We sell remote-control toys to a large electronics chain that reopens our price every year. For next season it wants a small quadcopter shaped like a fighter jet, sold with our existing hand controller.

1. Volume: 100,000 a year.
2. Looks: a twin-finned fighter jet from above and from the side. We have no paint line, so the shape must carry the detail.
3. Size: at most 255 × 190 × 55 mm. Flying mass: at most 40 g.
4. Power: 3.7 V supply, 15 W at full throttle, 6 minutes of hovering on a charge.
5. Lift: at least 1.4 times its own weight, so that it climbs and flips.
6. Beginners fly it. It levels itself and holds its height when the sticks are released, and answers our 2.4 GHz controller.
7. Flown level into a flat wall from any side, no blade may touch the wall.
8. It survives falls of 1 m onto a hard floor.
9. The battery comes out by hand for charging, without tools, and goes in one way only. Our charging lead has two 1.0 mm round pins at 2.0 mm pitch. It takes a socket 5.0 × 2.6 mm in section, with both lower corners cut by 0.9 mm.
10. The on-off control is reached from above while the toy stands on the floor.
11. It must pass EN 71-1 and EN 62115, including a blocked rotor.
12. Cost: 6 euros ex works, without controller and charging lead. Motors and battery cells must be common sizes that several suppliers sell, so that we have something to bargain with each year.
13. The maker is a toy moulder. Its tools open in one straight line, without side actions, and assembly is hand work with screwdrivers, small presses and soldering irons.

## Design

## Four rotors in a delta wing

Mass, flight time and outline pull against each other, so I start with the rotors. At the 40 g limit each rotor hovers at 10 g, and a lift of 1.4 times the weight means 14 g each. A common 6 × 15 mm coreless motor with a 40 mm propeller on its shaft should give that: I estimate 31,500 rpm, 0.6 mN m and 1 A. Four amps at 3.7 V is 14.8 W, which just fits the 15 W.

Current follows torque, and torque follows thrust. At 40 g the four motors draw 4 × 10/14 = 2.9 A, and a 250 mAh cell lasts 5.2 minutes. At 35 g they draw 2.5 A and it lasts 6.0, with no reserve. I therefore take 300 mAh and set my mass budget at 37 g, where the motors draw 2.6 A for 6.8 minutes. Hovering torque is then 0.6 × 9.25/14 = 0.40 mN m against a continuous rating of 0.5. Full throttle exceeds the rating by a fifth, so it is for climbs and flips only.

Brushless motors would run cooler, but each needs a three-phase driver where a brushed one needs a single transistor. At 6 euros that settles it. Geared 55 mm propellers would lift more per watt. With the same edge clearance, though, they need openings of 61.5 mm, and neighbouring rotors stand only 60 mm apart.

An X of that spacing puts the front rotors at about 30, 30 mm from the centre. That is 13 mm from the swept leading edge, and an opening needs 23 mm. A plus fits: nose and tail rotors at 46 mm, wing rotors at 38 mm. The openings are 46.5 mm across, which leaves 3.25 mm round each blade tip and 13 mm of material between neighbours. The nearest edge of the outline is still about 12 mm outside a blade tip.

## A soft skin on a stiff cross

The airframe has to look like a jet, guard the rotors and take the falls. After the openings its plan still covers more than 115 cm². One skin of 1 mm ABS over that would weigh at least 12 g, a third of the budget. Solid bead foam in expanded polypropylene at 55 g/L comes to about 6 g for the whole body, and it gives when it hits something.

The wings are 5.2 mm thick with rounded edges. Fins, nozzles, canopy and feet are moulded in one piece with them, which saves gluing. The fins taper from 7 to 4.8 mm, so they leave the mould upward. Without paint, the detail is grooves 1.5 mm wide and 0.7 mm deep, with rivet dimples beside them.

Foam alone can't hold motors true or hide wires. I put a cross of two ABS shells under it, split at 20.8 mm above the floor. The hub is 38.6 × 22.8 mm, which makes all four arms nearly equal, 26.6 to 26.7 mm from motor axis to hub wall. Glass-filled nylon would be stiffer, but in flight an arm carries 0.14 N and I expect it to yield only at 10 to 15 N. ABS is enough for flight, and cheaper; what a fall puts on the arms is still to be worked out.

Each motor is pressed between crush ribs set on 5.8 mm for its 6 mm can, and stands on four ledges. A cap on the upper shell closes over it. Two lugs on each cup snap over barbs on the cap, eight in all, so only two screws are needed between the shells. The eyes in the lugs are open downward, so the two halves of the mould form them without side actions.

The motor leads are 0.6 mm thick. They rise inside a hollow gusset on the cup and run in a 1.6 mm channel in the arm. Teeth in the lower arm leave a gap of 1.15 mm for the two leads, so they are nipped. The same teeth enter pockets in the upper arm and take the shear between the shells.

The propellers are PA6, which bends in a crash before it breaks. A new bore of 0.75 ± 0.03 mm grips a 0.8 mm shaft by 0.02 to 0.08 mm. What the widest bore still holds once the nylon has crept is to be tested. A hole under each motor lets a slim pin, set beside the leads, back it up while the propeller is pressed on.

## Holding the foam, and the button

Glue between foam and frame would end any repair. Instead a small cover sits in a recess on the jet's back, and four screws draw it down on bosses of the upper shell. Two ribs under it sink 0.5 mm into the foam.

The cover is polypropylene because the power button is part of it. A C-shaped slit frees an 8.6 mm disc on a neck 0.9 mm thick, and its plunger meets a long-stem switch after 0.15 mm. A separate button would be another part to mould and fit.

## A battery that can't slide out

The cell is a 30 × 15 × 8 mm pouch. One of 6.5 mm holds 250 mAh, so 8 mm has room for 250 × 8/6.5 = 308. Children will handle it, so it goes into a closed, cemented ABS case with its protection board. The socket for the charging lead sits in the case's front wall.

Under the hub there is no way out lengthwise: the pack is 36.8 mm long and the gusset of the tail motor's cup stands about 13 mm behind it. The pack therefore hangs by four tabs on lips, slides back 6 mm and drops. An off-centre rib on its lid must find a slot in the tray, so it can't go in reversed.

The latch is a spring arm of the lower shell that bites 0.7 mm behind the lid. The thin arm would yield under a hard push, so a foam pad stops it after 2 mm. The pack's middle lies 7 mm behind the rotor centre, to offset the long nose.

## Board, current and aerial

One 0.8 mm board carries radio, gyro, barometer and the four motor switches. An open-cell pad covers the barometer against rotor wash, and a second pad on the controller helps to hold the board on its rests.

At 3.7 V a blocked motor would draw 3.7 A through its 1 ohm winding. The controller limits each motor to 1.9 A, below the 2 A of its plug, and all four to 6 A, below the cell's 25 × 0.3 = 7.5 A. It stops all four when one stays at its limit for 0.2 s.

Should the program fail, each motor has its own resettable fuse on the board, of 0.1 ohm at most. It carries 1.1 A, above the 1 A of full throttle, and opens from 2.2 A. A blocked motor behind it would draw 3.7/1.1 = 3.4 A.

The aerial stands in the well under the cover, away from the motor leads. It is about 27 mm of wire, short of the 31 mm quarter wave, and a matching coil makes up the rest.

## Assembly and service

The board drops on two pegs in the lower shell, then the motors go in and their plugs. The upper shell snaps on with its pads and takes two screws from below. Foam, cover and four screws follow from above, then the propellers, and last the pack. A propeller pulls off without opening anything. Six screws and the eight snaps open the frame, once the propellers are off.

## Check against the brief

- Size: met, 231 × 167 × 54 mm against 255 × 190 × 55 mm.
- Mass: estimated at 37 g, to be weighed. Foam density matters: 10 g/L more adds about 1 g.
- Power: 4 × 0.96 × 3.7 = 14.2 W at 3.7 V behind the fuses, estimated, to be tested. A freshly charged cell gives 4.2 V, where 4 A is already 16.8 W, so the controller must hold the throttle to 3.7/4.2 = 88% there.
- Flight time: to be tested, and the tightest target. At 35 g a 250 mAh cell would give the motors alone 6.0 minutes, and the board's 40 mA would cut that to 5.9. With 300 mAh and about 37 g the toy draws 37/14 + 0.04 = 2.7 A and hovers for 6.7 minutes, which leaves a tenth of the charge in reserve.
- Lift: behind 0.1 ohm of fuse a motor draws 0.96 A and lifts 13.4 g instead of 14. That makes 4 × 13.4/37 = 1.45 times the weight, if the thrust estimate holds. To be tested, with a warm board too, because heat lowers the current that the fuses carry.
- Levelling, height hold and radio: to be tested.
- Wall: met. The nearest edge of the outline lies about 12 mm outside a blade tip. From above, the plain wing would guard less, because the blades turn above it, by about 3 mm at the outer side of the wing rotors and 2 mm at the nose rotor. The foam round all three therefore rises in rims 4.8 mm wide to about 0.6 mm past the blades, for some 0.3 g together.
- Falls: to be tested. A flat landing is the weak case. On feet 4 mm shorter the motor cups would hang only 2 mm above the soles, and stopping 0.36 J in 2 mm would take 180 N, so the cups would strike. They hang 6 mm above the soles, where 60 N is enough. The three soles measure 334 mm² together. I expect the foam to yield at about 0.25 MPa, which gives 83 N and stops the toy in 4.3 mm. But the frame and all it carries, about 31 g, hang from the cover's rim, which rests on only some 110 mm² of foam. That yields at 28 N, against 83 × 31/37 = 70 N, so the frame sinks further and the cups may still strike. The cover needs a wider rim before release, on at least 280 mm² of foam.
- Battery: it goes in one way, by the rib on its lid, and its socket of 5.0 × 2.6 mm, with 0.9 mm corners and holes for 1.0 mm pins at 2.0 mm pitch, fits the lead, both met. Release by hand is to be tested, because the latch's finger tab is only 4.3 mm long and stands 1.5 mm from the pack's side.
- On-off control: met, on top.
- Standards: to be tested. The controller's program alone would be no separate safety circuit, so each motor has its own resettable fuse, which opens well below the 3.4 A of a blocked rotor. A motor blocked at part throttle can stay under the fuse's 2.2 A, where only the program stops it. Up to 2.2² × 1.0 = 4.8 W would then heat a motor of 1.7 g, so the board needs a cut-off that works without the program, and the test must cover that too.
- Looks: twin fins, nozzles, canopy and panel lines are all in the moulding, unpainted. Met.
- Tools: met, no side actions. Hand assembly is open: the barometer's pads lie under it, out of an iron's reach, so the board must be bought with it soldered on.
- Common sizes: the motor is chosen for this. The 8 mm cell must be sold by several suppliers too, at 300 mAh and 25 C; suppliers of both are still to be confirmed.
- Cost: not costed. Parts, moulds and hand work at 100,000 a year must be added up against the 6 euros before release. Brushed direct drive, ABS shells, one-piece foam and straight-opening moulds serve it.

Release waits for these changes and tests, and first of all for the blocked rotor, because there a child could be hurt.

design.py (build123d, millimetres) builds the pieces and their assembly, and ends with product, the parts list, where each made piece names the folder of its shop programs. Its other words: bodies: what moves as one, the first standing still; joins: how the copies of a body hold; joints: a tree, each at 0 in the pose drawn; after: joints that move first; stops: copies that meet at the end of a range; followers: pushed along until they touch; cables: drawn only; order: each copy with the way it comes from, and how far; show: about six seconds of the product at work; comes_out: pulls right out; limbs: a latch, tab or flap that bends as part of its piece; yearly: how many are made in a year; spec: the ratings, loads, sizes and flows of such a product; drives: what moves each axis; balances: it walks, flies, swims or balances; tolerances: datums, sizes and fits that matter, by piece. Part 1 of 2:

FILE: design.py
"""Fighter-jet toy quadcopter: a bead-foam airframe clamped on a two-shell cross frame with four direct-drive rotors.

X points to the nose, Y to the left wing; the origin lies on the floor under the middle of the rotor cross.
"""

from functools import cache
from math import copysign, cos, radians, sin, sqrt, tan

from build123d import *


# Rotors
LONG_ARM = 46  # nose and tail rotor from the middle
SHORT_ARM = 38  # wing rotors
OPENING_D = 46.5
OPENING_WAIST = 25.5  # height at which the openings are narrowest
RIM = (4.8, 31.5)  # width and top of the foam round the nose and wing rotors: it rises past their blades
BLADE_ANGLES = {"nose": 32, "right": 79, "tail": 99, "left": 32}

# Airframe: skin
FOAM_DRAFT = 1.5
WING_T = 5.2
WING_EDGE_R = 1.6
SKIN_SPANS = (0, 20, 40, 62, 96)
SKIN_ROWS = [  # x, then the height of the upper skin at each span
    (-102, 29.8, 29.5, 28.6, 26.5, 21.5),
    (-65, 30.8, 30.4, 29.4, 27.2, 22),
    (-32, 32.6, 31.5, 29.7, 27, 21.5),
    (0, 33.3, 31.8, 29.4, 26.8, 21),
    (32, 32.4, 30.2, 26.5, 23.5, 19),
    (64, 29.8, 27, 23, 20, 16),
    (96, 28, 25.5, 22, 19, 15),
    (125, 28, 25.5, 22, 19, 15),
    (154, 28, 25.5, 22, 19, 15),
]
PLANFORM = [  # left half from nose to tail: x, y, corner radius
    (98, 4, 2), (71.5, 27.6, 6), (38.5, 40.3, 4), (4.8, 83.5, 6), (-23, 83.5, 5), (-33, 73.7, 5),
    (-42.3, 37, 3), (-48, 37, 3), (-64, 54.6, 4), (-88, 54.6, 2.2), (-78.3, 15, 2), (-82, 9, 2),
]
BELLY_PLAN = [(86, 6, 6), (68, 26, 8), (42, 37.5, 10), (22, 28.5, 20), (-22, 26.5, 14), (-46, 19, 6)]  # left half: x, y, corner radius
BELLY_KEEL = [(-50, 28.5), (-41, 23.5), (-28, 19), (-8, 18.5), (24, 18.3), (53, 14.5), (72, 18.5), (94, 22.5)]  # x, height of the underside
BELLY_PLAN_Z = 22
BELLY_DRAFT = 3
BELLY_R = 3

# Airframe: nose
BOOM_AXIS = 24.6
BOOM_ROWS = [(64, 11.5, 29.3, 19), (78, 10.9, 30.2, 19.6), (92, 10.1, 31.2, 20.6), (106, 9.1, 31.7, 20.5), (120, 7.8, 31.6, 19.2), (133, 6.3, 30.8, 19)]  # x, half width, top, underside
CANOPY_BASE = 27
CANOPY_ROWS = [(64, 4.6, 31), (72, 6, 34), (81, 7.4, 36.3), (92, 8.3, 37.4), (104, 8, 37), (114, 6.8, 35.3), (121, 5, 33.2), (127, 2.6, 30.4)]  # x, half width, top
NOSE_TIP = 141.5
RADOME = [(120, 5.2), (130, 5.4), (136, 4.9), (139.8, 3)]  # x, radius
RADOME_SEAM = [(129.5, 0), (126.5, 2.4), (129.8, 4.8), (128, 9)]  # saw-tooth step, left half

# Airframe: tail
ENGINE_Y = 10.3
ENGINE_Z = 28.3
NACELLE_D = 15.4
NACELLE_FRONT = -60
NACELLE_END = -82.5
ENGINE_WEB = (-82.3, 21.5, 31.2)  # between the nacelles: its end, underside and top
NOZZLE_D = (13.4, 12.2)  # at the root and at the end
NOZZLE_END = -89.5
NOZZLE_EDGE_R = 1.2
FLUTE_PLACES = (-5, -2, 2, 5)
FLUTE_W = 1.2
FLUTE_DEPTH = 0.6
FIN_Y = 28.8
FIN_TOP = 54
FIN_PROFILE = [(-28.3, 30), (-40.3, FIN_TOP), (-56.5, FIN_TOP), (-60, 51), (-63.6, 30)]
FIN_T = (7, 4.8)  # at the root and at the top
FIN_CORNER_R = 2
FIN_EDGE_R = 0.6
FIN_GROOVES = (-45.5, -54)
FIN_VENTS = (-43.6, -53)  # marks of the steam vents: a shallow disc with four pips
FIN_VENT = (3.4, 0.2)  # diameter and depth
FIN_PIP_D = 0.6
PLINTH_X = -45.3
PLINTH = (38, 8.8)
PLINTH_TOP = 32.8
PLINTH_R = 1.4
FEET = [(-31, 32.5, 9, 15), (-31, -32.5, 9, 15), (86, 0, 10, 8)]  # x, y, length and width of the sole
FOOT_DRAFT = 2
FOOT_R = 2.5

# Airframe: panel lines and rivets, left half
GROOVE_W = 1.5
GROOVE_DEPTH = 0.7
PANEL_LINES = [
    [(-27, 38.7), (-36.6, 38.7), (-28.6, 69.8), (-19.7, 78.5), (-4.5, 78.5), (-0.7, 75.4), (8.4, 75.4), (14, 68), (8.5, 57.5)],
    [(-27, 38.7), (-18.8, 69.8), (-10.7, 78.5)],
    [(-28.6, 69.8), (-18.8, 69.8)],
    [(-34, 48.9), (-24.3, 48.9)],
    [(-29.2, 48.9), (-23.7, 69.8)],
    [(0, 75.4), (0, 59)],
    [(13, 55.5), (22.8, 56.2), (46, 26), (38.3, 26), (26.2, 38.2), (30.1, 46.7)],
    [(-76.2, 20.8), (-84.3, 51.4), (-65.3, 51.4), (-50.8, 35)],
    [(-74.8, 34.9), (-77.8, 46.3), (-67.8, 46.3), (-58.7, 34.9), (-74.8, 34.9)],
    [(57, 18.5), (68.5, 21.5), (72, 15.6), (74, 16), (75, 19), (77.5, 19), (84, 13), (83, 11.8), (78.5, 11.8), (77, 12.8), (65, 10.8)],
]
RIVET_D = 1
RIVETS = [(-37.3, 49.3), (-34.3, 59.5), (-31, 68.5), (-30.5, 53.3), (-26.5, 51.8), (-23.8, 58.2), (-21.6, 67), (-21, 80.4), (-13.2, 80.6),
          (-4.7, 80.6), (44.5, 35), (50.5, 31), (-32, 35.8), (-78.8, 39.5), (-74.6, 25), (-72, 48.9),
          (-26, 66), (-40.2, 40.5), (-54.3, 35), (-59.5, 40.8), (-72.4, 20), (19.5, 59.5)]

# Spine and cover
SPINE_PROFILE = [(6.2, 34.4), (7, 33.7), (8.3, 33.7), (9, 33)]  # y, z from the crown outward
SPINE_BLEND_R = 1
SPINE_L = 52
COVER_L = 31.4
COVER_W = 21.6
COVER_SEAT = 31.8
COVER_GAP = 0.25
COVER_WELL = (28, 17.6)  # through the foam under the cover, for plunger, key and aerial
CROWN_T = 0.9  # in polypropylene, the button's neck and the crown behind it bend as one flexure
COVER_SCREWS = (25.4, 19.2)
EAR_D = 6
COUNTERBORE_D = 3
COVER_BOSS_D = 5.2
COVER_SCREW_SEAT = 30
COVER_SPIGOT = 1  # how far the cover's bosses reach down over the frame's
COVER_KEY_AT = (-6, 5.7)  # a peg that enters a window of the roof; turned round, the cover stands on it
COVER_KEY = (1.2, 2)  # diameter at its tip, and how far it enters
PINCH_RIB = (18, 1.2, 0.5)  # length, width and how far it sinks into the foam
BUTTON_D = 8.6
BUTTON_SLIT = 0.5
BUTTON_SWEEP = 286
BUTTON_ROOT = -3.5
SYMBOL_R = 2.9
SYMBOL_W = 1.1
SYMBOL_DEPTH = 0.15
PLUNGER_D = 1.6
PLUNGER_X = 3.4
PLUNGER_PLAY = 0.15

# Cross frame
WALL = 1
RIB = 0.95
DRAFT = 1
POD_DRAFT = 0.6
PLAY = 0.15
LEAD_IN = 0.3
SPLIT = 20.8  # where upper and lower frame meet
HUB = (38.6, 22.8)
HUB_R = 2.5
ROOF_TOP = 25.6
ROOF_WINDOWS = [(1, 0, 17, 7.4), (-3.5, 0, 8, 17), (-13, 0, 7.4, 13.6), (9.3, 0, 2.8, 17.6), (14.7, 0, 4.6, 13.6)]  # x, y, length, width
TRAY_UNDER = 17.4
TRAY_WINDOWS = [(-13, -1.8, 9, 9.4), (-3, -1.8, 8, 9.4), (7.6, 0, 5.4, 12)]  # x, y, length, width; each is shorter than the pack's key
ARM_W = 3.6
ARM_TOP = 23
ARM_UNDER = 19
ARM_CHAMFER = 0.5
CHANNEL_W = ARM_W - 2 * WALL
ARM_KEYS = (10.5, 15, 19.5)  # from the motor: pairs of teeth on the lower half take the shear between the halves and nip the leads
ARM_KEY = (2, 2.6, 0.8)  # length, width over the pair, and height above the split
ARM_KEY_PLAY = 0.03
LEAD_NIP = 0.05
SHOULDER = (3, 5.5)  # an arm's raised root: its flat and its whole length from the hub
SHOULDER_W = 4.2
SHOULDER_TOP = 25
FRAME_KEY = (-13.8, 5.4, 1.8)  # x, length and depth of a tongue under the upper frame's left wall; turned round, the frame stands on it
POD_D = 8.3
POD_TOP = 25
POD_UNDER = 6  # above the soles, which yield in a fall
CAP_EDGE_R = 0.9
CAP_HOLE_D = 3.8
CAP_WINDOW = (2.7, 2, 23.3)  # four in the cap's edge: inner radius, width and sill
CUP_EDGE_R = 1.4
CUP_WINDOW_W = 2.2
CUP_WINDOW_TOP = 14
CUP_FLOOR_HOLE_D = 2  # for a pin that backs the brush plate or pushes the motor out
GUSSET = [(3.4, POD_UNDER), (5.2, 8), (5.7, 15), (8.6, ARM_UNDER)]  # distance from the motor's axis, height
LUG_W = 4.3
LUG_ROOT = 15.5
LUG_FOOT = 17.5
LUG_TOP = 23.3
LUG_R = 1.2
LUG_SLOT_W = 1.1
LUG_SLOT_ANGLE = 40  # from the middle of the lug
BARB_W = 1.8
BARB = 0.45
BARB_TOP = 22.1
SHELF_END = -27.3  # the tray's shelf under the ears of the board
SHELF_TOP = 19.5

# Screws: pan-head tapping screw 1.4 x 5
SCREW_D = 1.4
SCREW_L = 5
SCREW_HEAD_D = 2.7
SCREW_HEAD_H = 1.15
SCREW_HOLE_D = 1.6
PILOT_D = 1.1
BOSS_D = 3.2
BOSS_TOP = COVER_SCREW_SEAT - WALL
FRAME_SCREWS = [(15.5, 13.4), (-15.5, -13.4)]
FRAME_EAR_D = 4.2

# Motor: coreless 6 x 15
MOTOR_D = 6
MOTOR_L = 15
MOTOR_SHAFT_D = 0.8
MOTOR_SHAFT_L = 4.5
MOTOR_NOSE_D = 2.2
CAP_CEILING = POD_TOP - WALL
MOTOR_FACE = CAP_CEILING - 0.2
MOTOR_PLAY = 0.1  # in the cap
MOTOR_GRIP = 0.2  # on the diameter, at the foot of the cup's crush ribs
CRUSH_RIB_W = 0.5
LEAD_D = 0.6

# Propeller
PROP_D = 40
PROP_FOOT = 24.7
PROP_HUB_D = 3.9
PROP_HUB_H = 7.1
PROP_STEM_D = 2.8
PROP_STEM_H = 2.5
PROP_BORE_D = 0.75  # formed by a ground pin, 0.05 under the shaft
PROP_BORE_BAND = 0.03  # each way, so that the widest bore still grips
PROP_DIMPLE_D = 1.8
PROP_GATE_D = 1
BLADE_Z = 4.8  # over the hub's foot
BLADE_EDGE = 0.22  # the trailing edge's land
BLADE_FULLNESS = 6
BLADE_ROWS = [  # radius, chord in plan, pitch angle, camber, greatest thickness: the least that the mould fills
    (1, 2.6, 32, 0, 1.1), (4.5, 3.8, 30, 0.15, 0.9), (8, 5.5, 25, 0.35, 0.8), (12, 6.5, 20, 0.45, 0.7), (16, 5.9, 16, 0.4, 0.65),
    (18.3, 4.4, 14, 0.3, 0.6), (19.5, 2.6, 13, 0.25, 0.5), (PROP_D / 2, 1, 12.5, 0.2, 0.4),
]

# Board and what is soldered to it
BOARD_T = 0.8
BOARD_Z = 19
BOARD = (36.2, 20.2)
BOARD_END = -26.2
BOARD_EARS_W = 15.6
BOARD_NOTCH = (-21, 7)  # its front end and its width
BOARD_RELIEF = 0.4  # chamfer on both ends of the hub's rear wall, clear of the rounded roots of the board's ears
BOARD_RESTS_X = (-9.5, 6.5)  # the front pair stands behind the aerial's solder joint
BOARD_PEGS = [(-16, -8.2), (16, 8.2)]
PEG_D = 1.2
PEG_HOLE_D = 1.4
LAMPS = [(15.5, 5.8), (15.5, -5.8)]  # headlights that shine down through the tray
LAMP_WINDOW_D = 3
SWITCH_AT = (3, 0)
SWITCH = (4.5, 4.5, 12)  # tactile switch with a long stem
SWITCH_BODY_H = 3
SWITCH_STEM_D = 2.4
SWITCH_LEGS = (6, 3)
SWITCH_TRAVEL = 0.2
BAROMETER_AT = (3.2, 6)
BAROMETER = (2.5, 2, 0.95)
FUSE = (3.2, 1.6, 0.9)  # resettable, size 1206
FUSES = {"nose": (10.8, 4.2), "right": (-13.2, -6.6), "tail": (-13.2, 4.2), "left": (-13.2, 6.6)}
PAD = (4, 4, 2.5)  # free size
PAD_SQUEEZE = 0.3  # of its thickness, over the chip
PAD_SEAT_D = (4.4, 2.2)  # a ring under the roof, open for the barometer to breathe
PADS = [BAROMETER_AT, (BAROMETER_AT[0], -BAROMETER_AT[1])]  # on barometer and controller: they screen the one and hold the board on its rests
SOCKET = (4.3, 4.2, 1.4)  # JST ACH, 2 poles
PLUG = (3.3, 2.8, 1.2)
PLUG_BACK = 0.4  # from the socket's end
PLUG_PITCH = 1.2
PLUG_GRIP = 0.03
SOCKETS = {"nose": (13, 0, 0), "right": (-6, -6.6, 0), "tail": (-15.6, 0, 180), "left": (-6, 6.6, 0)}  # x, y and heading of each mouth
HEADER_X = 16.8  # its pins in the board
HEADER_FRONT = 18.1
HEADER = (5.2, 6.5, 4.1)  # the shroud round its poles
HEADER_PLAY = 0.1  # in the tray's pocket
POCKET_UNDER = 13.6
POLE_PITCH = 2  # keyed battery connector of the BT2.0 kind
POLE_D = 1
POLE_L = 3.4
POLE_HOLE_D = 1.2
POLE_KEY = 0.9  # both lower corners of socket, shroud and the case's notch are cut off by this
SHROUD_DEPTH = 3.8
SHROUD_PLAY = 0.1

# Battery pack: a closed shell
PACK_WALL = 1.05
LID_T = 0.95
PACK_X = (-25.8, 11)
PACK_W = 17.8
PACK_R = 2
PACK_PLAY = 0.25  # over the pack and on each side of it
PACK_LEAD_IN = 0.5
LID_CHAMFER = 0.4
PACK_TOP = TRAY_UNDER - PACK_PLAY
PACK_SEAM = PACK_TOP - LID_T
PACK_TRAVEL = 6
CELL = (30, 15, 8)  # 801530
CELL_BOARD = (3, 13, 4)
CELL_ROOM = 0.7  # to swell
CELL_END_ROOM = 0.4
PACK_UNDER = PACK_SEAM - CELL[2] - CELL_ROOM - PACK_WALL
PACK_SOCKET = (7.9, 5, 2.6)  # it stands on the cell's protection board, with its tails soldered through it
SOCKET_COLLAR = (0.6, 0.8)  # thickness and height of its two ribs, which straddle the case's wall
SOCKET_TAIL = (0.8, 1.5)  # diameter and length
TABS_X = (-8, 5.5)
TAB = (3.5, 1.2)
PACK_KEY_AT = (-5, 5.5)  # an off-centre rib on the lid runs in a slot of the tray; turned round, the pack can't rise to the lips
PACK_KEY = (11, 0.9, 1.1)
CATCH_X = -23.5  # the rear face of the lid's catch
CATCH_L = 2
LATCH_ROOT = -10.5
LATCH_BITE = 0.7
LATCH_RAKE = 8  # degrees
LATCH_TAB = (4.3, 2.8)  # length and depth of its finger tab
LATCH_ROOM = 2  # for its swing
LATCH_STOP = (-23, 17, 12, 11)  # x, y, length and width of a pad under the belly that ends the swing before the arm yields

AERIAL_AT = (9.4, -8.1)
AERIAL_TOP = 31.2
AERIAL_WINDOW_D = 2.2  # in the tray, for its solder joint and clipped end
BEND_R = 3.1 * LEAD_D

ROTORS = {"nose": (LONG_ARM, 0, 180), "right": (0, -SHORT_ARM, 90), "tail": (-LONG_ARM, 0, 0), "left": (0, SHORT_ARM, -90)}  # x, y, heading to the hub
PODS = {name: Location((x, y, 0), (0, 0, heading)) for name, (x, y, heading) in ROTORS.items()}
ARM_REACH = {name: LONG_ARM - HUB[0] / 2 if x else SHORT_ARM - HUB[1] / 2 for name, (x, y, heading) in ROTORS.items()}  # from the motor to the hub's wall
LOWER_REACH = ARM_REACH | {"tail": LONG_ARM + SHELF_END}
BOARD_TOP = BOARD_Z + BOARD_T
TRAY_FLOOR = TRAY_UNDER + WALL
PAD_TOP = BOARD_TOP + BAROMETER[2] + (1 - PAD_SQUEEZE) * PAD[2]
POLE_Z = PACK_SEAM - PACK_SOCKET[2] / 2
CELL_X = PACK_X[0] + PACK_WALL + CELL_END_ROOM + CELL[0] / 2
SOCKET_X = CELL_X + CELL[0] / 2 + CELL_BOARD[0]
LID_EDGE = PACK_W / 2 + TAB[1]
SKIRT_UNDER = PACK_SEAM - WALL
LIP_Y = PACK_W / 2 + PACK_PLAY
UP = (Align.CENTER, Align.CENTER, Align.MIN)
DOWN = (Align.CENTER, Align.CENTER, Align.MAX)


def slope(degrees):
    return tan(radians(degrees))


def level(z):
    return Plane.XY.offset(z)


def both_sides(points):
    """An outline from the points of its left half."""
    return [*points, *[(x, -y) for x, y in reversed(points) if y]]


def corners(size):
    return [(sx * size[0] / 2, sy * size[1] / 2) for sx in (1, -1) for sy in (1, -1)]


def drafted(plan, z0, z1, angle):
    """The plan, true at height z0, drawn to z1; a positive angle narrows it on the way."""
    prisms = []
    for face in plan.faces():
        with BuildPart() as prism:
            extrude(level(z0) * face, amount=z1 - z0, dir=(0, 0, 1))
            draft(prism.faces().filter_by(Plane.XY, reverse=True), level(z0), angle if z1 > z0 else -angle)
        prisms += prism.solids()
    return Part(prisms)


def hull(rows):
    """A smooth body along X through oval sections: x, half width, widest line, top and underside."""
    with BuildPart() as body:
        for x, half, mid, top, under in rows:
            turns = [radians(30 * k - 90) for k in range(12)]
            points = [Vector(half * cos(t), mid + sin(t) * (top - mid if sin(t) > 0 else mid - under)) for t in turns]
            with BuildSketch(Plane.YZ.offset(x)):
                with BuildLine():
                    add(Edge.make_spline(points, periodic=True, parameters=list(range(13))))
                make_face()
        loft()
    return body.part


def rounded_plan(half):
    """An outline from the corners of its left half, each with its radius."""
    outline = half + [(x, -y, r) for x, y, r in reversed(half)]
    with BuildSketch() as plan:
        Polygon(*[(x, y) for x, y, r in outline], align=None)
        for x, y, r in outline:
            fillet(plan.vertices().sort_by_distance((x, y, 0))[0], r)
    return plan.sketch


@cache
def skin():
    """The airframe's upper surface, carried on past its outline."""
    grid = [[(x, y, heights[SKIN_SPANS.index(abs(y))]) for y in sorted({*SKIN_SPANS, *(-y for y in SKIN_SPANS)})] for x, *heights in SKIN_ROWS]
    return Face.make_surface_from_array_of_points(grid, min_deg=3, max_deg=3)


def under_skin(depth=0):
    """All that lies deeper than depth under the skin."""
    return Solid.extrude(Pos(0, 0, -depth) * skin(), (0, 0, -FIN_TOP))


def wing_plate():
    with BuildPart() as plate:
        extrude(rounded_plan(PLANFORM), amount=FIN_TOP)
        add(under_skin(), mode=Mode.INTERSECT)
        add(under_skin(WING_T), mode=Mode.SUBTRACT)
        fillet([edge for face in plate.faces().sort_by(SortBy.AREA)[-2:] for edge in face.edges()], WING_EDGE_R)
    return plate.part


def panel_lines():
    with BuildPart() as lines:
        with BuildSketch() as plan:
            for line in PANEL_LINES:
                for a, b in zip(line, line[1:]):
                    SlotCenterPoint((Vector(a) + Vector(b)) / 2, b, GROOVE_W)
            mirror(plan.sketch, about=Plane.XZ)
        extrude(amount=FIN_TOP)
        add(under_skin(GROOVE_DEPTH), mode=Mode.SUBTRACT)
        with Locations(*[skin().find_intersection_points(Axis((x, y, 0), (0, 0, 1)))[0][0] for x, y in both_sides(RIVETS)]):
            Cylinder(RIVET_D / 2, 2 * GROOVE_DEPTH)
    return lines.part


def nose():
    with BuildPart() as boom:
        add(hull([(x, half, BOOM_AXIS, top, under) for x, half, top, under in BOOM_ROWS]))
        with BuildSketch():
            Polygon(*both_sides([*RADOME_SEAM, (NOSE_TIP, RADOME_SEAM[-1][1])]), align=None)
        extrude(amount=FIN_TOP, dir=(0, 0, 1), mode=Mode.SUBTRACT)
        with BuildSketch(Plane.XZ):  # radome
            with BuildLine():
                Spline(*[(x, BOOM_AXIS - r) for x, r in RADOME], (NOSE_TIP, BOOM_AXIS), tangents=((1, 0), (0, 1)))
                Polyline((NOSE_TIP, BOOM_AXIS), (RADOME[0][0], BOOM_AXIS), (RADOME[0][0], BOOM_AXIS - RADOME[0][1]))
            make_face()
        revolve(axis=Axis((0, 0, BOOM_AXIS), (1, 0, 0)))
        add(hull([(x, half, CANOPY_BASE, top, 2 * CANOPY_BASE - min(top, BOOM_ROWS[2][2])) for x, half, top in CANOPY_ROWS]))
    return boom.part


def nozzle_cone(depth):
    root, end = (d / 2 - depth for d in NOZZLE_D)
    with BuildPart() as cone:
        with BuildSketch(Plane.XZ) as section:
            Polygon((NACELLE_END, 0), (NACELLE_END, -root), (NOZZLE_END, -end), (NOZZLE_END, 0), align=None)
            fillet(section.vertices().sort_by_distance((NOZZLE_END, -end, 0))[0], NOZZLE_EDGE_R)
        revolve(axis=Axis.X)
    return cone.part


def engine():
    with BuildPart() as flutes:
        with Locations(*[(NACELLE_END, y, 0) for y in FLUTE_PLACES]):
            Box(NACELLE_END - NOZZLE_END, FLUTE_W, NACELLE_D, align=(Align.MAX, Align.CENTER, Align.CENTER))
        add(nozzle_cone(FLUTE_DEPTH), mode=Mode.SUBTRACT)
    with BuildPart() as nacelle:
        with BuildSketch(Plane.YZ.offset(NACELLE_END)):
            Circle(NACELLE_D / 2)
        extrude(amount=NACELLE_FRONT - NACELLE_END)
        fillet(nacelle.faces().sort_by(Axis.X)[0].edges(), FLUTE_DEPTH)
        add(nozzle_cone(0) - flutes.part)
    return nacelle.part


def fin_section(depth):
    root, top = (t / 2 - depth for t in FIN_T)
    with BuildSketch(Plane.YZ) as section:
        Polygon((root, FIN_PROFILE[0][1]), (top, FIN_TOP), (-top, FIN_TOP), (-root, FIN_PROFILE[0][1]), align=None)
    return section.sketch


def fin():
    with BuildPart() as grooves:
        with Locations(*[(x, 0, PLINTH_TOP - 2 * GROOVE_DEPTH) for x in FIN_GROOVES]):
            Box(GROOVE_W, 2 * PLINTH[1], FIN_TOP, align=UP)
        extrude(fin_section(GROOVE_DEPTH), amount=-NOZZLE_END, both=True, mode=Mode.SUBTRACT)
    with BuildPart() as blade:
        with BuildSketch(Plane.XZ) as profile:
            Polygon(*FIN_PROFILE, align=None)
            fillet(profile.vertices().filter_by_position(Axis.Y, PLINTH_TOP, FIN_TOP), FIN_CORNER_R)
        extrude(amount=FIN_T[0], both=True)
        extrude(fin_section(0), amount=-NOZZLE_END, both=True, mode=Mode.INTERSECT)
        fillet([e for side in blade.faces().sort_by(SortBy.AREA)[-2:] for e in side.edges() if e.center().Z > PLINTH_TOP], FIN_EDGE_R)
        with BuildSketch(level(FIN_TOP)):
            with Locations(*[(x, 0) for x in FIN_VENTS]):
                Circle(FIN_VENT[0] / 2)
                with PolarLocations(FIN_VENT[0] / 4, 4):
                    Circle(FIN_PIP_D / 2, mode=Mode.SUBTRACT)
        extrude(amount=-FIN_VENT[1], mode=Mode.SUBTRACT)
    with BuildPart() as fin:
        with BuildSketch(level(ENGINE_Z)):
            with Locations((PLINTH_X, 0)):
                RectangleRounded(*PLINTH, PLINTH_R)
        extrude(amount=PLINTH_TOP - ENGINE_Z, taper=FOAM_DRAFT)
        fillet(fin.faces().sort_by(Axis.Z)[-1].edges(), GROOVE_DEPTH)
        add(blade.part)
        add(grooves.part, mode=Mode.SUBTRACT)
    return fin.part


def engine_web():
    end, under, top = ENGINE_WEB
    with BuildPart() as web:
        with Locations((end, 0, under)):
            Box(NACELLE_FRONT - end, 2 * ENGINE_Y, top - under, align=(Align.MIN, Align.CENTER, Align.MIN))
        fillet(web.faces().sort_by(Axis.X)[0].edges().filter_by(Axis.Y), FLUTE_DEPTH)
    return web.part


def foot(length, width):
    with BuildSketch() as sole:
        RectangleRounded(length, width, FOOT_R)
    with BuildPart() as leg:
        add(drafted(sole.sketch, 0, COVER_SCREW_SEAT, -FOOT_DRAFT))
        fillet(leg.faces().sort_by(Axis.Z)[0].edges(), WING_EDGE_R)
    return leg.part


def underbody():
    """The belly, the three feet and the stop of the battery's latch, up to the middle of the wing."""
    with BuildPart() as body:
        extrude(rounded_plan(BELLY_PLAN), amount=COVER_SEAT)
        draft(body.faces().filter_by(Plane.XY, reverse=True), level(BELLY_PLAN_Z), -BELLY_DRAFT)
        with BuildSketch(Plane.XZ.offset(-LONG_ARM)):
            with BuildLine():
                Spline(*BELLY_KEEL)
                Polyline(BELLY_KEEL[-1], (BELLY_KEEL[-1][0], -WALL), (BELLY_KEEL[0][0], -WALL), BELLY_KEEL[0])
            make_face()
        extrude(amount=2 * LONG_ARM, mode=Mode.SUBTRACT)
        fillet(body.faces().filter_by(GeomType.EXTRUSION)[0].edges(), BELLY_R)
        add([Pos(x, y) * foot(length, width) for x, y, length, width in FEET])
        add(Pos(*LATCH_STOP[:2], SKIRT_UNDER - LATCH_TAB[1]) * foot(*LATCH_STOP[2:]))
        add(under_skin(WING_T / 2), mode=Mode.INTERSECT)
    return body.part


def spine_section(under):
    """The stepped back that runs through foam and cover alike, with its shoulders blended."""
    with BuildSketch(Plane.YZ) as section:
        Polygon((SPINE_PROFILE[-1][0], under), *SPINE_PROFILE[::-1], *[(-y, z) for y, z in SPINE_PROFILE], (-SPINE_PROFILE[-1][0], under), align=None)
        fillet([section.vertices().sort_by_distance((side * y, z, 0))[0] for y, z in SPINE_PROFILE[::2] for side in (1, -1)], SPINE_BLEND_R)
    return section.sketch


def cover_plan(grow=0):
    with BuildSketch() as plan:
        Rectangle(COVER_SCREWS[0], COVER_W + 2 * grow)
        Rectangle(COVER_L + 2 * grow, COVER_SCREWS[1])
        with Locations(*corners(COVER_SCREWS)):
            Circle(EAR_D / 2 + grow)
    return plan.sketch


def opening():
    r, lean = OPENING_D / 2, slope(FOAM_DRAFT)
    with BuildPart() as room:
        with BuildSketch(Plane.XZ):
            Polygon((0, 0), (r + lean * OPENING_WAIST, 0), (r, OPENING_WAIST), (r + lean * (FIN_TOP - OPENING_WAIST), FIN_TOP), (0, FIN_TOP), align=None)
        revolve(axis=Axis.Z)
    return room.part


def rims():
    """Raised foam round the nose and wing rotors, still without their openings."""
    width, top = RIM
    with BuildSketch() as plan:
        with Locations(*[ROTORS[name][:2] for name in ("nose", "right", "left")]):
            Circle(OPENING_D / 2 + width)
    with BuildPart() as rims:
        add(drafted(plan.sketch, top, top - 2 * WING_T, -FOAM_DRAFT))
        add(under_skin(WING_T / 2), mode=Mode.SUBTRACT)
    return rims.part


def frame_pocket():
    """The room under the foam for hub, arms, shelf and the swing of the battery's latch."""
    gap = 2 * COVER_GAP
    with BuildSketch() as hub:
        RectangleRounded(HUB[0] + gap, HUB[1] + gap, HUB_R)
    with BuildSketch() as ears:
        with Locations(*FRAME_SCREWS):
            RectangleRounded(FRAME_EAR_D + gap, FRAME_EAR_D + 3 * gap, HUB_R / 2)
    with BuildSketch() as arms:
        Rectangle(2 * LONG_ARM, SHOULDER_W + gap)
        Rectangle(SHOULDER_W + gap, 2 * SHORT_ARM)
    with BuildSketch() as shelf:
        Rectangle(LONG_ARM, PACK_W + 2 * WALL + gap, align=(Align.MAX, Align.CENTER))
    with BuildSketch() as flanks:
        with Locations((LATCH_ROOT, 0)):
            RectangleRounded(LONG_ARM / 2, HUB[1] + 2 * LATCH_ROOM, HUB_R / 2, align=(Align.MAX, Align.CENTER))
    rooms = ((hub.sketch, ROOF_TOP), (ears.sketch, ROOF_TOP), (arms.sketch, SHOULDER_TOP + COVER_GAP), (shelf.sketch, SPLIT), (flanks.sketch, BOARD_Z))
    with BuildPart() as pocket:
        add([drafted(plan, ceiling, 0, -DRAFT) for plan, ceiling in rooms])
    return pocket.part


def cover_recess():
    with BuildSketch() as bosses:
        with Locations(*corners(COVER_SCREWS)):
            Circle((COVER_BOSS_D + COVER_GAP) / 2)
    with BuildSketch() as well:
        Rectangle(*COVER_WELL)
    with BuildPart() as recess:
        extrude(level(COVER_SEAT) * cover_plan(COVER_GAP), amount=WING_T)
        add([drafted(way.sketch, ROOF_TOP, COVER_SEAT, -DRAFT) for way in (bosses, well)])
    return recess.part


def make_airframe():
    with BuildPart() as airframe:
        add([wing_plate(), underbody(), nose(), engine_web()])
        extrude(spine_section(COVER_SCREW_SEAT), amount=SPINE_L / 2, both=True)
        with Locations((0, ENGINE_Y, ENGINE_Z), (0, -ENGINE_Y, ENGINE_Z)):
            add(engine())
        with Locations((0, FIN_Y), (0, -FIN_Y)):
            add(fin())
        add(panel_lines(), mode=Mode.SUBTRACT)
        add(rims())
        add([frame_pocket(), cover_recess(), *[pod * opening() for pod in PODS.values()]], mode=Mode.SUBTRACT)
    return airframe.part


def arc_slot(radius, sweep, width):
    """A C with round ends that opens toward the tail."""
    with BuildSketch() as slot:
        with BuildLine(mode=Mode.PRIVATE) as middle:
            CenterArc((0, 0), radius, -sweep / 2, sweep)
        SlotArc(middle.edge(), width)
    return slot.sketch


def make_cover():
    crown, flange = SPINE_PROFILE[0][1], SPINE_PROFILE[-1][1]
    tip, spigot, key_tip = BOARD_TOP + SWITCH[2] + PLUNGER_PLAY, BOSS_TOP - COVER_SPIGOT, ROOF_TOP - COVER_KEY[1]
    with BuildPart() as cover:
        with BuildSketch(level(COVER_SEAT)):
            add(cover_plan())
        extrude(amount=flange - COVER_SEAT)
        extrude(spine_section(COVER_SEAT), amount=COVER_L / 2, both=True)
        with BuildSketch(level(COVER_SEAT)):  # cored under the crown
            Rectangle(COVER_L - 2 * WALL, 2 * SPINE_PROFILE[0][0])
        extrude(amount=crown - CROWN_T - COVER_SEAT, taper=15, mode=Mode.SUBTRACT)
        with BuildSketch(level(COVER_SEAT)):  # and under its two steps
            Rectangle(COVER_L - 2 * WALL, 2 * SPINE_PROFILE[2][0] - WALL)
        extrude(amount=SPINE_PROFILE[2][1] - CROWN_T - COVER_SEAT, taper=15, mode=Mode.SUBTRACT)
        with BuildSketch(level(flange)):
            with Locations(*corners(COVER_SCREWS)):
                Circle(COVER_BOSS_D / 2)
        extrude(amount=spigot - flange, taper=POD_DRAFT)
        with Locations(*[(x, y, spigot) for x, y in corners(COVER_SCREWS)]):  # sockets that centre it on the frame's bosses
            Cylinder(BOSS_D / 2, COVER_SPIGOT, align=UP, mode=Mode.SUBTRACT)
            Cone(BOSS_D / 2 + LEAD_IN, BOSS_D / 2, LEAD_IN, align=UP, mode=Mode.SUBTRACT)
        with BuildSketch(level(COVER_SEAT)):  # ribs that pinch the foam on the frame's roof
            with GridLocations(0, COVER_SCREWS[1], 1, 2):
                Rectangle(*PINCH_RIB[:2])
        extrude(amount=-PINCH_RIB[2], taper=15)
        with BuildSketch(level(COVER_SCREW_SEAT)):
            with Locations(*corners(COVER_SCREWS)):
                Circle(COUNTERBORE_D / 2)
        extrude(amount=crown - COVER_SCREW_SEAT, taper=-POD_DRAFT, mode=Mode.SUBTRACT)
        with Locations(*[(x, y, crown) for x, y in corners(COVER_SCREWS)]):
            Hole(SCREW_HOLE_D / 2)
        with BuildSketch(level(crown)):  # frees the button on its neck
            add(arc_slot((BUTTON_D + BUTTON_SLIT) / 2, BUTTON_SWEEP, BUTTON_SLIT))
        extrude(amount=-CROWN_T, mode=Mode.SUBTRACT)
        with BuildSketch(level(crown)):  # on-off sign
            add(arc_slot(SYMBOL_R, BUTTON_SWEEP, SYMBOL_W))
            SlotCenterPoint((-SYMBOL_R / 2, 0), (0, 0), SYMBOL_W)
        extrude(amount=-SYMBOL_DEPTH, mode=Mode.SUBTRACT)
        with BuildSketch(level(tip)):  # plunger
            with Locations((PLUNGER_X, 0)):
                Circle(PLUNGER_D / 2)
        extrude(amount=crown - CROWN_T - tip, taper=-3 * DRAFT)
        with BuildSketch(level(key_tip)):  # key
            with Locations(COVER_KEY_AT):
                Circle(COVER_KEY[0] / 2)
        extrude(amount=crown - CROWN_T / 2 - key_tip, taper=-DRAFT)
    return cover.part


def hub_plan(inset=0):
    with BuildSketch() as plan:
        RectangleRounded(HUB[0] - 2 * inset, HUB[1] - 2 * inset, HUB_R - inset)
    return plan.sketch


def cap_windows():
    inner, width, sill = CAP_WINDOW
    with BuildSketch() as windows:
        with PolarLocations(inner, 4):
            Rectangle(POD_D / 2 - inner + PLAY, width, align=(Align.MIN, Align.CENTER))
    return drafted(windows.sketch, sill, POD_TOP, -DRAFT)


def shoulder(reach, inset=0):
    """The raised root of an upper arm, or with an inset the hollow in it."""
    flat, length = SHOULDER
    end, top = reach + (2 * WALL if inset else WALL / 2), SHOULDER_TOP - inset
    with BuildSketch() as plan:
        Rectangle(2 * LONG_ARM, SHOULDER_W - 2 * inset)
    with BuildPart() as root:
        with BuildSketch(Plane.XZ) as profile:
            Polygon((reach - length + inset, SPLIT), (end, SPLIT), (end, top), (reach - flat + inset / 2, top), (reach - length + inset, ARM_TOP - ARM_CHAMFER - inset / 2), align=None)
            fillet(profile.vertices().sort_by_distance((reach - flat, top, 0))[0], 2 * WALL - inset)
        extrude(amount=SHOULDER_W, both=True)
        add(drafted(plan.sketch, SPLIT, ROOF_TOP, DRAFT), mode=Mode.INTERSECT)
    return root.part


@cache
def upper_arm(reach):
    """An arm with its shoulder and motor cap, about the motor's axis; +X points to the hub."""
    r = POD_D / 2
    with BuildPart() as arm:
        with BuildSketch(level(SPLIT)):
            Circle(r)
        extrude(amount=POD_TOP - SPLIT, taper=POD_DRAFT)
        fillet(arm.faces().sort_by(Axis.Z)[-1].edges(), CAP_EDGE_R)
        add(cap_windows(), mode=Mode.SUBTRACT)
        with BuildSketch(Plane.YZ) as section:
            with Locations((0, SPLIT)):
                Rectangle(ARM_W, ARM_TOP - SPLIT, align=(Align.CENTER, Align.MIN))
            chamfer(section.vertices().group_by(Axis.Y)[-1], ARM_CHAMFER)
        extrude(amount=reach + WALL / 2)
        add(shoulder(reach))
        with BuildSketch(Plane.YZ):  # barbs for the lugs of the cup
            Polygon((r - PLAY, SPLIT), (r + BARB, BARB_TOP - LEAD_IN), (r + BARB, BARB_TOP), (-r - BARB, BARB_TOP), (-r - BARB, BARB_TOP - LEAD_IN), (PLAY - r, SPLIT), align=None)
        extrude(amount=BARB_W / 2, both=True)
        with Locations((0, 0, SPLIT)):
            Cylinder((MOTOR_D + MOTOR_PLAY) / 2, CAP_CEILING - SPLIT, align=UP, mode=Mode.SUBTRACT)
            Cone((MOTOR_D + MOTOR_PLAY) / 2 + PLAY, MOTOR_D / 2, 2 * LEAD_IN, align=UP, mode=Mode.SUBTRACT)
            Cylinder(CAP_HOLE_D / 2, POD_TOP, align=UP, mode=Mode.SUBTRACT)
        with Locations(*[(x, 0, SPLIT) for x in ARM_KEYS]):  # pockets for the teeth of the lower half
            Box(ARM_KEY[0] + ARM_KEY_PLAY, ARM_KEY[1] + ARM_KEY_PLAY, ARM_KEY[2] + PLAY, align=UP, mode=Mode.SUBTRACT)
    return arm.part


def arm_keys():
    """The teeth in a lower arm, chamfered to find their pockets and to let the leads in."""
    length, width, height = ARM_KEY
    gap, floor = 2 * LEAD_D - LEAD_NIP, ARM_UNDER + WALL
    with BuildPart() as keys:
        with BuildSketch(level(floor)):
            with Locations(*[(x, 0) for x in ARM_KEYS]):
                Rectangle(length, width)
                Rectangle(length, gap, mode=Mode.SUBTRACT)
        extrude(amount=SPLIT + height - floor)
        chamfer(keys.edges().group_by(Axis.Z)[-1], LEAD_IN * 2 / 3)
    return keys.part


def wire_channel(reach, z0, z1):
    """The way of a motor's leads along its arm and through the hub's wall."""
    with BuildPart() as channel:
        with Locations((POD_D / 2 + PLAY, 0, z0)):
            Box(reach - POD_D / 2 + 2 * WALL, CHANNEL_W, z1 - z0, align=(Align.MIN, Align.CENTER, Align.MIN))
    return channel.part


def frame_ears(width, neck):
    """Ears on the hub's sides for the screws between the two frames."""
    with BuildSketch() as ears:
        for x, y in FRAME_SCREWS:
            with Locations((x, y)):
                Circle(width / 2)
            with Locations((x, (y + copysign(HUB[1] / 2 - WALL / 2, y)) / 2)):
                Rectangle(neck, abs(y) - HUB[1] / 2 + WALL / 2)
    return ears.sketch


def make_upper_frame():
    ceiling = ROOF_TOP - WALL
    with BuildPart() as frame:
        with BuildSketch(level(SPLIT)):
            add(hub_plan())
        extrude(amount=ROOF_TOP - SPLIT, taper=DRAFT)
        fillet(frame.faces().sort_by(Axis.Z)[-1].edges(), WALL)
        with BuildSketch(level(SPLIT)):
            add(hub_plan(WALL))
        extrude(amount=ceiling - SPLIT, taper=DRAFT, mode=Mode.SUBTRACT)
        with BuildSketch(level(ceiling)):
            for x, y, length, width in ROOF_WINDOWS:
                with Locations((x, y)):
                    RectangleRounded(length, width, HUB_R / 2)
        extrude(amount=WALL, mode=Mode.SUBTRACT)
        with Locations(*[(x, y, ceiling) for x, y in PADS]):
            Cylinder(PAD_SEAT_D[0] / 2, ceiling - PAD_TOP, align=DOWN)
        with Locations(*[(x, y, ROOF_TOP) for x, y in PADS]):
            Hole(PAD_SEAT_D[1] / 2)
        with BuildSketch(level(SPLIT)):  # key
            with Locations((FRAME_KEY[0], (HUB[1] - WALL) / 2)):
                Rectangle(FRAME_KEY[1], WALL)
        extrude(amount=-FRAME_KEY[2], taper=3 * DRAFT)
        with BuildSketch(level(SPLIT)):
            add(frame_ears(BOSS_D + PLAY, 2 * RIB))
        extrude(amount=ROOF_TOP - SPLIT, taper=DRAFT)
        with Locations(*[(x, y, SPLIT) for x, y in FRAME_SCREWS]):
            Cylinder(PILOT_D / 2, ROOF_TOP, align=UP, mode=Mode.SUBTRACT)
            Cone(SCREW_HOLE_D / 2, PILOT_D / 2, LEAD_IN, align=UP, mode=Mode.SUBTRACT)
        with BuildSketch(level(ceiling)):  # bosses for the cover's screws
            with Locations(*corners(COVER_SCREWS)):
                Circle(BOSS_D / 2)
        extrude(amount=BOSS_TOP - ceiling, taper=DRAFT)
        with Locations(*[(x, y, BOSS_TOP) for x, y in corners(COVER_SCREWS)]):
            CounterSinkHole(PILOT_D / 2, SCREW_HOLE_D / 2, BOSS_TOP - ceiling + PLAY)
        for x, y in corners((COVER_SCREWS[0] - 2 * BOSS_D, BOARD[1])):  # ribs that hold the board down and centre the two frames
            inner, side = abs(y) - WALL, copysign(1, y)
            with BuildPart(mode=Mode.PRIVATE) as rib:
                with BuildSketch(Plane.YZ.offset(x)):
                    Polygon(*[(side * u, z) for u, z in ((inner, BOARD_TOP), (abs(y), BOARD_TOP), (HUB[1] / 2 - WALL - PLAY / 3, SPLIT), (HUB[1] / 2 - WALL / 2, SPLIT),
                                                        (HUB[1] / 2 - WALL / 2, ceiling), (inner - PLAY, ceiling))], align=None)
                extrude(amount=RIB, both=True)
                with BuildSketch(mode=Mode.PRIVATE) as foot_print:
                    with Locations((x, y)):
                        Rectangle(RIB, BOSS_D)
                add(drafted(foot_print.sketch, BOARD_TOP, ceiling, -POD_DRAFT), mode=Mode.INTERSECT)
            add(rib.part)
        add([pod * upper_arm(ARM_REACH[name]) for name, pod in PODS.items()])
        add([pod * wire_channel(ARM_REACH[name], SPLIT, ARM_TOP - WALL) for name, pod in PODS.items()], mode=Mode.SUBTRACT)
        add([pod * shoulder(ARM_REACH[name], WALL) for name, pod in PODS.items()], mode=Mode.SUBTRACT)
    return frame.part


def gusset_room(inset, reach):
    """Arm and gusset of the lower frame, or with an inset the hollow in them."""
    half, lean = ARM_W / 2 - inset, slope(POD_DRAFT) * SPLIT
    with BuildPart() as room:
        with BuildSketch(Plane.XZ):
            Polygon((-POD_D, POD_UNDER), *GUSSET, (LONG_ARM, ARM_UNDER), (LONG_ARM, ROOF_TOP), (-POD_D, ROOF_TOP), align=None)
            if inset:
                offset(amount=-inset, kind=Kind.INTERSECTION)
        extrude(amount=ARM_W, both=True)
        with BuildSketch(Plane.YZ):
            Polygon((half - lean, 0), (half, SPLIT), (-half, SPLIT), (lean - half, 0), align=None)
        extrude(amount=reach, mode=Mode.INTERSECT)
    return room.part


def cup_bore():
    """Drafted, with four crush ribs that grip the can and four ledges that it stands on."""
    r, lean = MOTOR_D / 2, slope(POD_DRAFT)
    floor, seat, crest = POD_UNDER + WALL, MOTOR_FACE - MOTOR_L, (MOTOR_D - MOTOR_GRIP) / 2
    with BuildPart() as rib:
        with BuildSketch(Plane.XZ):
            Polygon((crest, floor), (r + LEAD_IN, floor), (r + LEAD_IN, LUG_ROOT), (r + PLAY, LUG_ROOT), (crest + lean * (LUG_ROOT - WALL - seat), LUG_ROOT - WALL), (crest, seat), align=None)
        extrude(amount=CRUSH_RIB_W / 2, both=True)
    with BuildPart() as bore:
        with BuildSketch(Plane.XZ):
            Polygon((0, floor), (r + lean * (floor - seat), floor), (r + lean * (SPLIT - seat), SPLIT), (0, SPLIT), align=None)
        revolve(axis=Axis.Z)
        with BuildSketch(mode=Mode.PRIVATE) as ledges:
            with PolarLocations(r, 4, 45):
                Rectangle(2 * RIB, WALL)
        add(drafted(ledges.sketch, seat, floor, -DRAFT), mode=Mode.SUBTRACT)
        with PolarLocations(0, 4, 45):
            add(rib.part, mode=Mode.SUBTRACT)
    return bore.part

def cup_windows():
    with BuildSketch() as windows:
        with PolarLocations(POD_D / 2, 3, 90, 270):
            Rectangle(POD_D - MOTOR_D + WALL, CUP_WINDOW_W)
    return drafted(windows.sketch, CUP_WINDOW_TOP, 0, -DRAFT)


def lug_slots():
    """They free a tongue of the cup's wall under each lug."""
    with BuildSketch() as slots:
        for side in (1, -1):
            with PolarLocations((POD_D - WALL) / 2, 2, 90 + side * LUG_SLOT_ANGLE):
                Rectangle(2 * WALL, LUG_SLOT_W)
    return drafted(slots.sketch, SPLIT, LUG_ROOT, POD_DRAFT)


def lug_eyes():
    with BuildSketch() as eyes:
        Rectangle(BARB_W + 2 * PLAY, 2 * POD_D)
    return drafted(eyes.sketch, BARB_TOP + PLAY, LUG_ROOT, -DRAFT)


@cache
def lower_arm(reach):
    """An arm with its gusset, motor cup and two snap lugs, about the motor's axis; +X points to the hub."""
    r = POD_D / 2
    inner = r + PLAY / 3
    with BuildPart() as lug:
        with BuildSketch(Plane.YZ):
            Polygon((r - WALL, LUG_FOOT - WALL), (inner + RIB, LUG_FOOT + WALL), (inner + RIB + PLAY / 3, SPLIT), (inner + RIB, LUG_TOP), (inner, LUG_TOP), (inner, SPLIT), (r - WALL, SPLIT), align=None)
        extrude(amount=LUG_W, both=True)
        with BuildSketch(Plane.XZ) as outline:
            with Locations((0, SPLIT)):
                Trapezoid(LUG_W, LUG_TOP - SPLIT, 90 - DRAFT, align=(Align.CENTER, Align.MIN))
                Trapezoid(LUG_W, SPLIT - LUG_ROOT, 90 - DRAFT, rotation=180, align=(Align.CENTER, Align.MIN))
            fillet(outline.vertices().group_by(Axis.Y)[-1], LUG_R)
        extrude(amount=POD_D, both=True, mode=Mode.INTERSECT)
        add(lug_eyes(), mode=Mode.SUBTRACT)
    with BuildPart() as arm:
        with BuildSketch(level(SPLIT)):
            Circle(r)
        extrude(amount=POD_UNDER - SPLIT, taper=POD_DRAFT)
        fillet(arm.faces().sort_by(Axis.Z)[0].edges(), CUP_EDGE_R)
        add(gusset_room(0, reach + WALL / 2))
        with BuildSketch(Plane.XZ):  # rib under the root
            Polygon((reach - SHOULDER[1] - WALL, ARM_UNDER), (reach, TRAY_UNDER), (reach + WALL / 2, TRAY_UNDER), (reach + WALL / 2, ARM_UNDER), align=None)
        extrude(amount=CHANNEL_W / 2, both=True)
        add(lug.part)
        mirror(lug.part, about=Plane.XZ)
        for room in (cup_bore(), cup_windows(), lug_slots()):
            add(room, mode=Mode.SUBTRACT)
        Cylinder(CUP_FLOOR_HOLE_D / 2, SPLIT, align=UP, mode=Mode.SUBTRACT)
    return arm.part


def lip_windows():
    """Windows in the tray over the lips that carry the pack."""
    with BuildSketch() as windows:
        with Locations(*[(x, side * (LIP_Y + HUB[1] / 2 - WALL) / 2) for x in TABS_X for side in (1, -1)]):
            Rectangle(TAB[0], HUB[1] / 2 - WALL - LIP_Y)
    return windows.sketch


def latch_gap():
    """Where the hub's left wall and floor make way for the latch."""
    with BuildSketch() as gap:
        with Locations((LATCH_ROOT, LIP_Y)):
            Rectangle(LATCH_ROOT - SHELF_END, HUB[1] / 2 - LIP_Y + PLAY, align=(Align.MAX, Align.MIN))
    return gap.sketch


def latch():
    """The left wall runs on as a spring arm. Its hook drops behind the lid's catch with a raked, self-holding face; its tab is pushed outward to free the pack."""
    inner, tip = HUB[1] / 2 - WALL, LID_EDGE - LATCH_BITE
    face = CATCH_X - PLAY
    with BuildSketch() as tab:
        with Locations((SHELF_END, inner)):
            Rectangle(LATCH_TAB[0], WALL, align=(Align.MIN, Align.MIN))
    with BuildPart() as arm:
        with Locations((LATCH_ROOT, inner, SKIRT_UNDER)):
            Box(LATCH_ROOT - SHELF_END, WALL, TRAY_FLOOR - SKIRT_UNDER, align=(Align.MAX, Align.MIN, Align.MIN))
        add(drafted(tab.sketch, SKIRT_UNDER, SKIRT_UNDER - LATCH_TAB[1], DRAFT))
        with BuildSketch(level(SKIRT_UNDER)):  # hook
            Polygon((face, tip), (face - (inner - tip) * slope(LATCH_RAKE), inner), (face - CATCH_L, inner), (face - CATCH_L / 4, tip), align=None)
        extrude(amount=PACK_TOP - SKIRT_UNDER, dir=(0, 0, 1))
    return arm.part


def header_room(grow=0):
    with BuildSketch() as room:
        with Locations((HEADER_FRONT - HEADER[0] / 2, 0)):
            Rectangle(HEADER[0] + HEADER_PLAY + 2 * grow, HEADER[1] + HEADER_PLAY + 2 * grow)
    return room.sketch


def flare(plan, z, depth):
    """A 45 degree lead-in round the plan: widest at z, and run out after depth."""
    return drafted(plan, z + depth, z, -45)


def pack_mouth():
    """The lead-in under skirt, lips and stops, where the pack is offered up."""
    inner = HUB[1] / 2 - WALL - PLAY / 2
    with BuildSketch() as body:
        with Locations((PACK_X[1] - WALL, 0)):
            Rectangle(LONG_ARM, 2 * LIP_Y, align=(Align.MAX, Align.CENTER))
    with BuildSketch() as tabs:
        with Locations(*[(x - TAB[0] / 2, 0) for x in TABS_X]):
            Rectangle(PACK_TRAVEL, 2 * inner, align=(Align.MAX, Align.CENTER))
    with BuildPart() as mouth:
        add([flare(plan.sketch, SKIRT_UNDER, PACK_LEAD_IN) for plan in (body, tabs)])
    return mouth.part


def make_lower_frame():
    shelf, lip_top = HUB[0] / 2 - HUB_R, SKIRT_UNDER + WALL
    with BuildPart() as room:  # for the board, and down to the lips
        extrude(level(TRAY_FLOOR) * hub_plan(), amount=SPLIT - TRAY_FLOOR)
        extrude(level(lip_top) * lip_windows(), amount=TRAY_FLOOR - lip_top)
        add(drafted(hub_plan(WALL), SPLIT, lip_top, POD_DRAFT), mode=Mode.INTERSECT)
    with BuildPart() as frame:
        with BuildSketch(level(SPLIT)):
            add(hub_plan())
        extrude(amount=SKIRT_UNDER - SPLIT, taper=POD_DRAFT)
        with Locations((-shelf, 0, TRAY_UNDER)):
            Box(-SHELF_END - shelf, PACK_W, SHELF_TOP - TRAY_UNDER, align=(Align.MAX, Align.CENTER, Align.MIN))
            Box(-SHELF_END - shelf, HUB[1] / 2 - PLAY, WALL, align=(Align.MAX, Align.MAX, Align.MIN))  # flank that answers the latch on the right
        with BuildSketch(level(TRAY_FLOOR)):  # room for the board's ears
            Rectangle(-SHELF_END - RIB, PACK_W - 2 * RIB, align=(Align.MAX, Align.CENTER))
            with Locations(*both_sides([(WALL + BOARD_RELIEF - HUB[0] / 2, PACK_W / 2 - RIB)])):
                RegularPolygon(2 * BOARD_RELIEF, 4)
        extrude(amount=SPLIT, mode=Mode.SUBTRACT)
        with BuildSketch(level(TRAY_UNDER)):  # room for the pack: the skirts end at its front stops
            add(hub_plan(WALL + PLAY / 2))
            with Locations((TABS_X[1] + TAB[0] / 2 + WALL, 0)):
                Rectangle(*HUB, align=(Align.MIN, Align.CENTER))
            Rectangle(LONG_ARM, 2 * LIP_Y, align=(Align.MAX, Align.CENTER))
        extrude(amount=-SPLIT, mode=Mode.SUBTRACT)
        extrude(level(SKIRT_UNDER) * lip_windows(), amount=WALL)
        add(room.part, mode=Mode.SUBTRACT)
        with BuildSketch(Plane.XZ):  # lead-ins at the rear ends of the lips
            for x in TABS_X:
                rear = x - TAB[0] / 2
                Polygon((rear, lip_top - LEAD_IN), (rear + 2 * LEAD_IN, lip_top), (rear, lip_top), align=None)
        extrude(amount=HUB[1] / 2 - WALL - PLAY / 2, both=True, mode=Mode.SUBTRACT)
        with BuildSketch(level(SKIRT_UNDER)):  # stops for the pack's tabs, at both ends of its travel
            stops = [x + (TAB[0] + WALL) / 2 for x in TABS_X] + [TABS_X[1] - PACK_TRAVEL - (TAB[0] + WALL) / 2]
            with Locations(*[(x, side * (LIP_Y + HUB[1] / 2 - WALL) / 2) for x in stops for side in (1, -1)]):
                Rectangle(WALL, HUB[1] / 2 - WALL - LIP_Y)
        extrude(amount=TRAY_UNDER - SKIRT_UNDER)
        extrude(latch_gap(), amount=SPLIT, mode=Mode.SUBTRACT)
        add(latch())
        add(pack_mouth(), mode=Mode.SUBTRACT)
        add(drafted(header_room(RIB), TRAY_UNDER, POCKET_UNDER, POD_DRAFT))  # a pocket takes the forces of plugging off the header's joints
        add(drafted(header_room(), POCKET_UNDER, TRAY_FLOOR, -POD_DRAFT), mode=Mode.SUBTRACT)
        add(flare(header_room(), TRAY_FLOOR, -PLAY), mode=Mode.SUBTRACT)
        with BuildSketch(mode=Mode.PRIVATE) as gate:  # the socket's nose comes in here
            with Locations((HEADER_FRONT - HEADER[0], 0)):
                Rectangle(4 * WALL, PACK_SOCKET[1] + 2 * PACK_PLAY)
        add(drafted(gate.sketch, TRAY_UNDER, POCKET_UNDER, -POD_DRAFT), mode=Mode.SUBTRACT)
        with Locations((SHELF_END, 0, TRAY_UNDER)):  # the tail arm's root
            Box(BOARD_NOTCH[0] - SHELF_END - PLAY, ARM_W, SPLIT - TRAY_UNDER, align=(Align.MIN, Align.CENTER, Align.MIN))
        with BuildSketch(level(SPLIT)):
            add(frame_ears(FRAME_EAR_D, BOSS_D))
        extrude(amount=-WALL)
        with Locations(*[(x, y, SPLIT) for x, y in FRAME_SCREWS]):
            Hole(SCREW_HOLE_D / 2, 2 * WALL)
        with BuildSketch(level(TRAY_FLOOR)):  # pads and pegs for the board
            with Locations(*both_sides([(x, PACK_W / 2 - RIB) for x in BOARD_RESTS_X]), SWITCH_AT, *BOARD_PEGS):
                Circle(RIB)
        extrude(amount=BOARD_Z - TRAY_FLOOR)
        with BuildSketch(level(BOARD_Z)):
            with Locations(*BOARD_PEGS):
                Circle(PEG_D / 2)
        extrude(amount=SPLIT - BOARD_Z, taper=3 * DRAFT)
        with BuildSketch(level(TRAY_UNDER)):  # windows for lightness, lamps and the aerial's joint, and the slot for the pack's key
            for x, y, length, width in TRAY_WINDOWS:
                with Locations((x, y)):
                    RectangleRounded(length, width, HUB_R / 2)
            with Locations(*LAMPS):
                Circle(LAMP_WINDOW_D / 2)
            with Locations(AERIAL_AT):
                Circle(AERIAL_WINDOW_D / 2)
            with Locations((PACK_KEY_AT[0] - PACK_TRAVEL / 2, PACK_KEY_AT[1])):
                RectangleRounded(PACK_KEY[0] + PACK_TRAVEL + WALL, PACK_KEY[1] + WALL, WALL / 2)
        extrude(amount=WALL, mode=Mode.SUBTRACT)
        add([pod * lower_arm(LOWER_REACH[name]) for name, pod in PODS.items()])
        add([pod * gusset_room(WALL, ARM_REACH[name] + 2 * WALL) for name, pod in PODS.items()], mode=Mode.SUBTRACT)
        add([pod * arm_keys() for pod in PODS.values()])
    return frame.part


def camber_line(y, angle, camber):
    """Height of a blade's middle at y toward its leading edge."""
    width = max(row[1] for row in BLADE_ROWS)
    return BLADE_Z + y * slope(angle) + camber * (0.5 - (2 * y / width) ** 2)


def half_thickness(s, greatest):
    """An aerofoil at the share s of its chord: round in front and run out behind to the trailing edge's land."""
    return sqrt(1 - (1 - s) ** BLADE_FULLNESS) * (greatest - (greatest - BLADE_EDGE) * s ** BLADE_FULLNESS) / 2


def propeller(hand):
    """hand is 1 for an anticlockwise propeller and -1 for a clockwise one."""
    stations = [k / 7 for k in range(-7, 8)]  # from the trailing edge along the underside, round the nose and back over the top
    with BuildPart() as blade:
        for r, chord, angle, camber, greatest in BLADE_ROWS:
            rim = [(chord * (0.5 - u * u), copysign(half_thickness(u * u, greatest), u) / cos(radians(angle))) for u in stations]
            points = [Vector(hand * y, camber_line(y, angle, camber) + z) for y, z in rim]
            with BuildSketch(Plane.YZ.offset(r)):
                with BuildLine():
                    add(Edge.make_spline(points, parameters=stations))
                    Line(points[-1], points[0])
                make_face()
        loft()
    bore, depth = PROP_BORE_D / 2, MOTOR_FACE + MOTOR_SHAFT_L - PROP_FOOT + PLAY
    with BuildPart() as prop:
        with BuildSketch(Plane.XZ) as section:
            Polygon((bore + PLAY, 0), (PROP_STEM_D / 2, 0), (PROP_STEM_D / 2, PROP_STEM_H), (PROP_HUB_D / 2, PROP_STEM_H + LEAD_IN), (PROP_HUB_D / 2 + 0.05, BLADE_Z),
                    (PROP_HUB_D / 2, PROP_HUB_H), (PROP_DIMPLE_D / 2, PROP_HUB_H), ((PROP_DIMPLE_D + PROP_GATE_D) / 4, PROP_HUB_H - LEAD_IN), (PROP_GATE_D / 2, PROP_HUB_H),
                    (0, PROP_HUB_H), (0, depth), (bore, depth), (bore, LEAD_IN), align=None)
            fillet(section.vertices().sort_by_distance((PROP_HUB_D / 2, PROP_HUB_H, 0))[0], CAP_EDGE_R)
        revolve(axis=Axis.Z)
        with PolarLocations(0, 2, 0):
            add(blade.part)
    return prop.part


def make_propeller_cw():
    return propeller(-1)


def make_propeller_ccw():
    return propeller(1)


def make_motor_can():
    with BuildPart() as can:
        Cylinder(MOTOR_D / 2, MOTOR_L, align=DOWN)
        fillet(can.edges().group_by(Axis.Z)[-1], 0.4)
        Cylinder(MOTOR_NOSE_D / 2, 0.5, align=UP)
        with Locations((0, 0, -MOTOR_L)):
            Cylinder(MOTOR_D / 2 - 0.5, 0.4, align=UP, mode=Mode.SUBTRACT)  # the brush plate lies inside the rim
        with Locations((0, 0, 0.5)):
            Hole(MOTOR_SHAFT_D / 2 + 0.03, MOTOR_L - 1.5)
    return can.part


def make_motor_shaft():
    with BuildPart() as shaft:
        with Locations((0, 0, MOTOR_SHAFT_L)):
            Cylinder(MOTOR_SHAFT_D / 2, MOTOR_SHAFT_L + MOTOR_L - 3, align=DOWN)
        chamfer(shaft.edges().group_by(Axis.Z)[-1], 0.1)
    return shaft.part
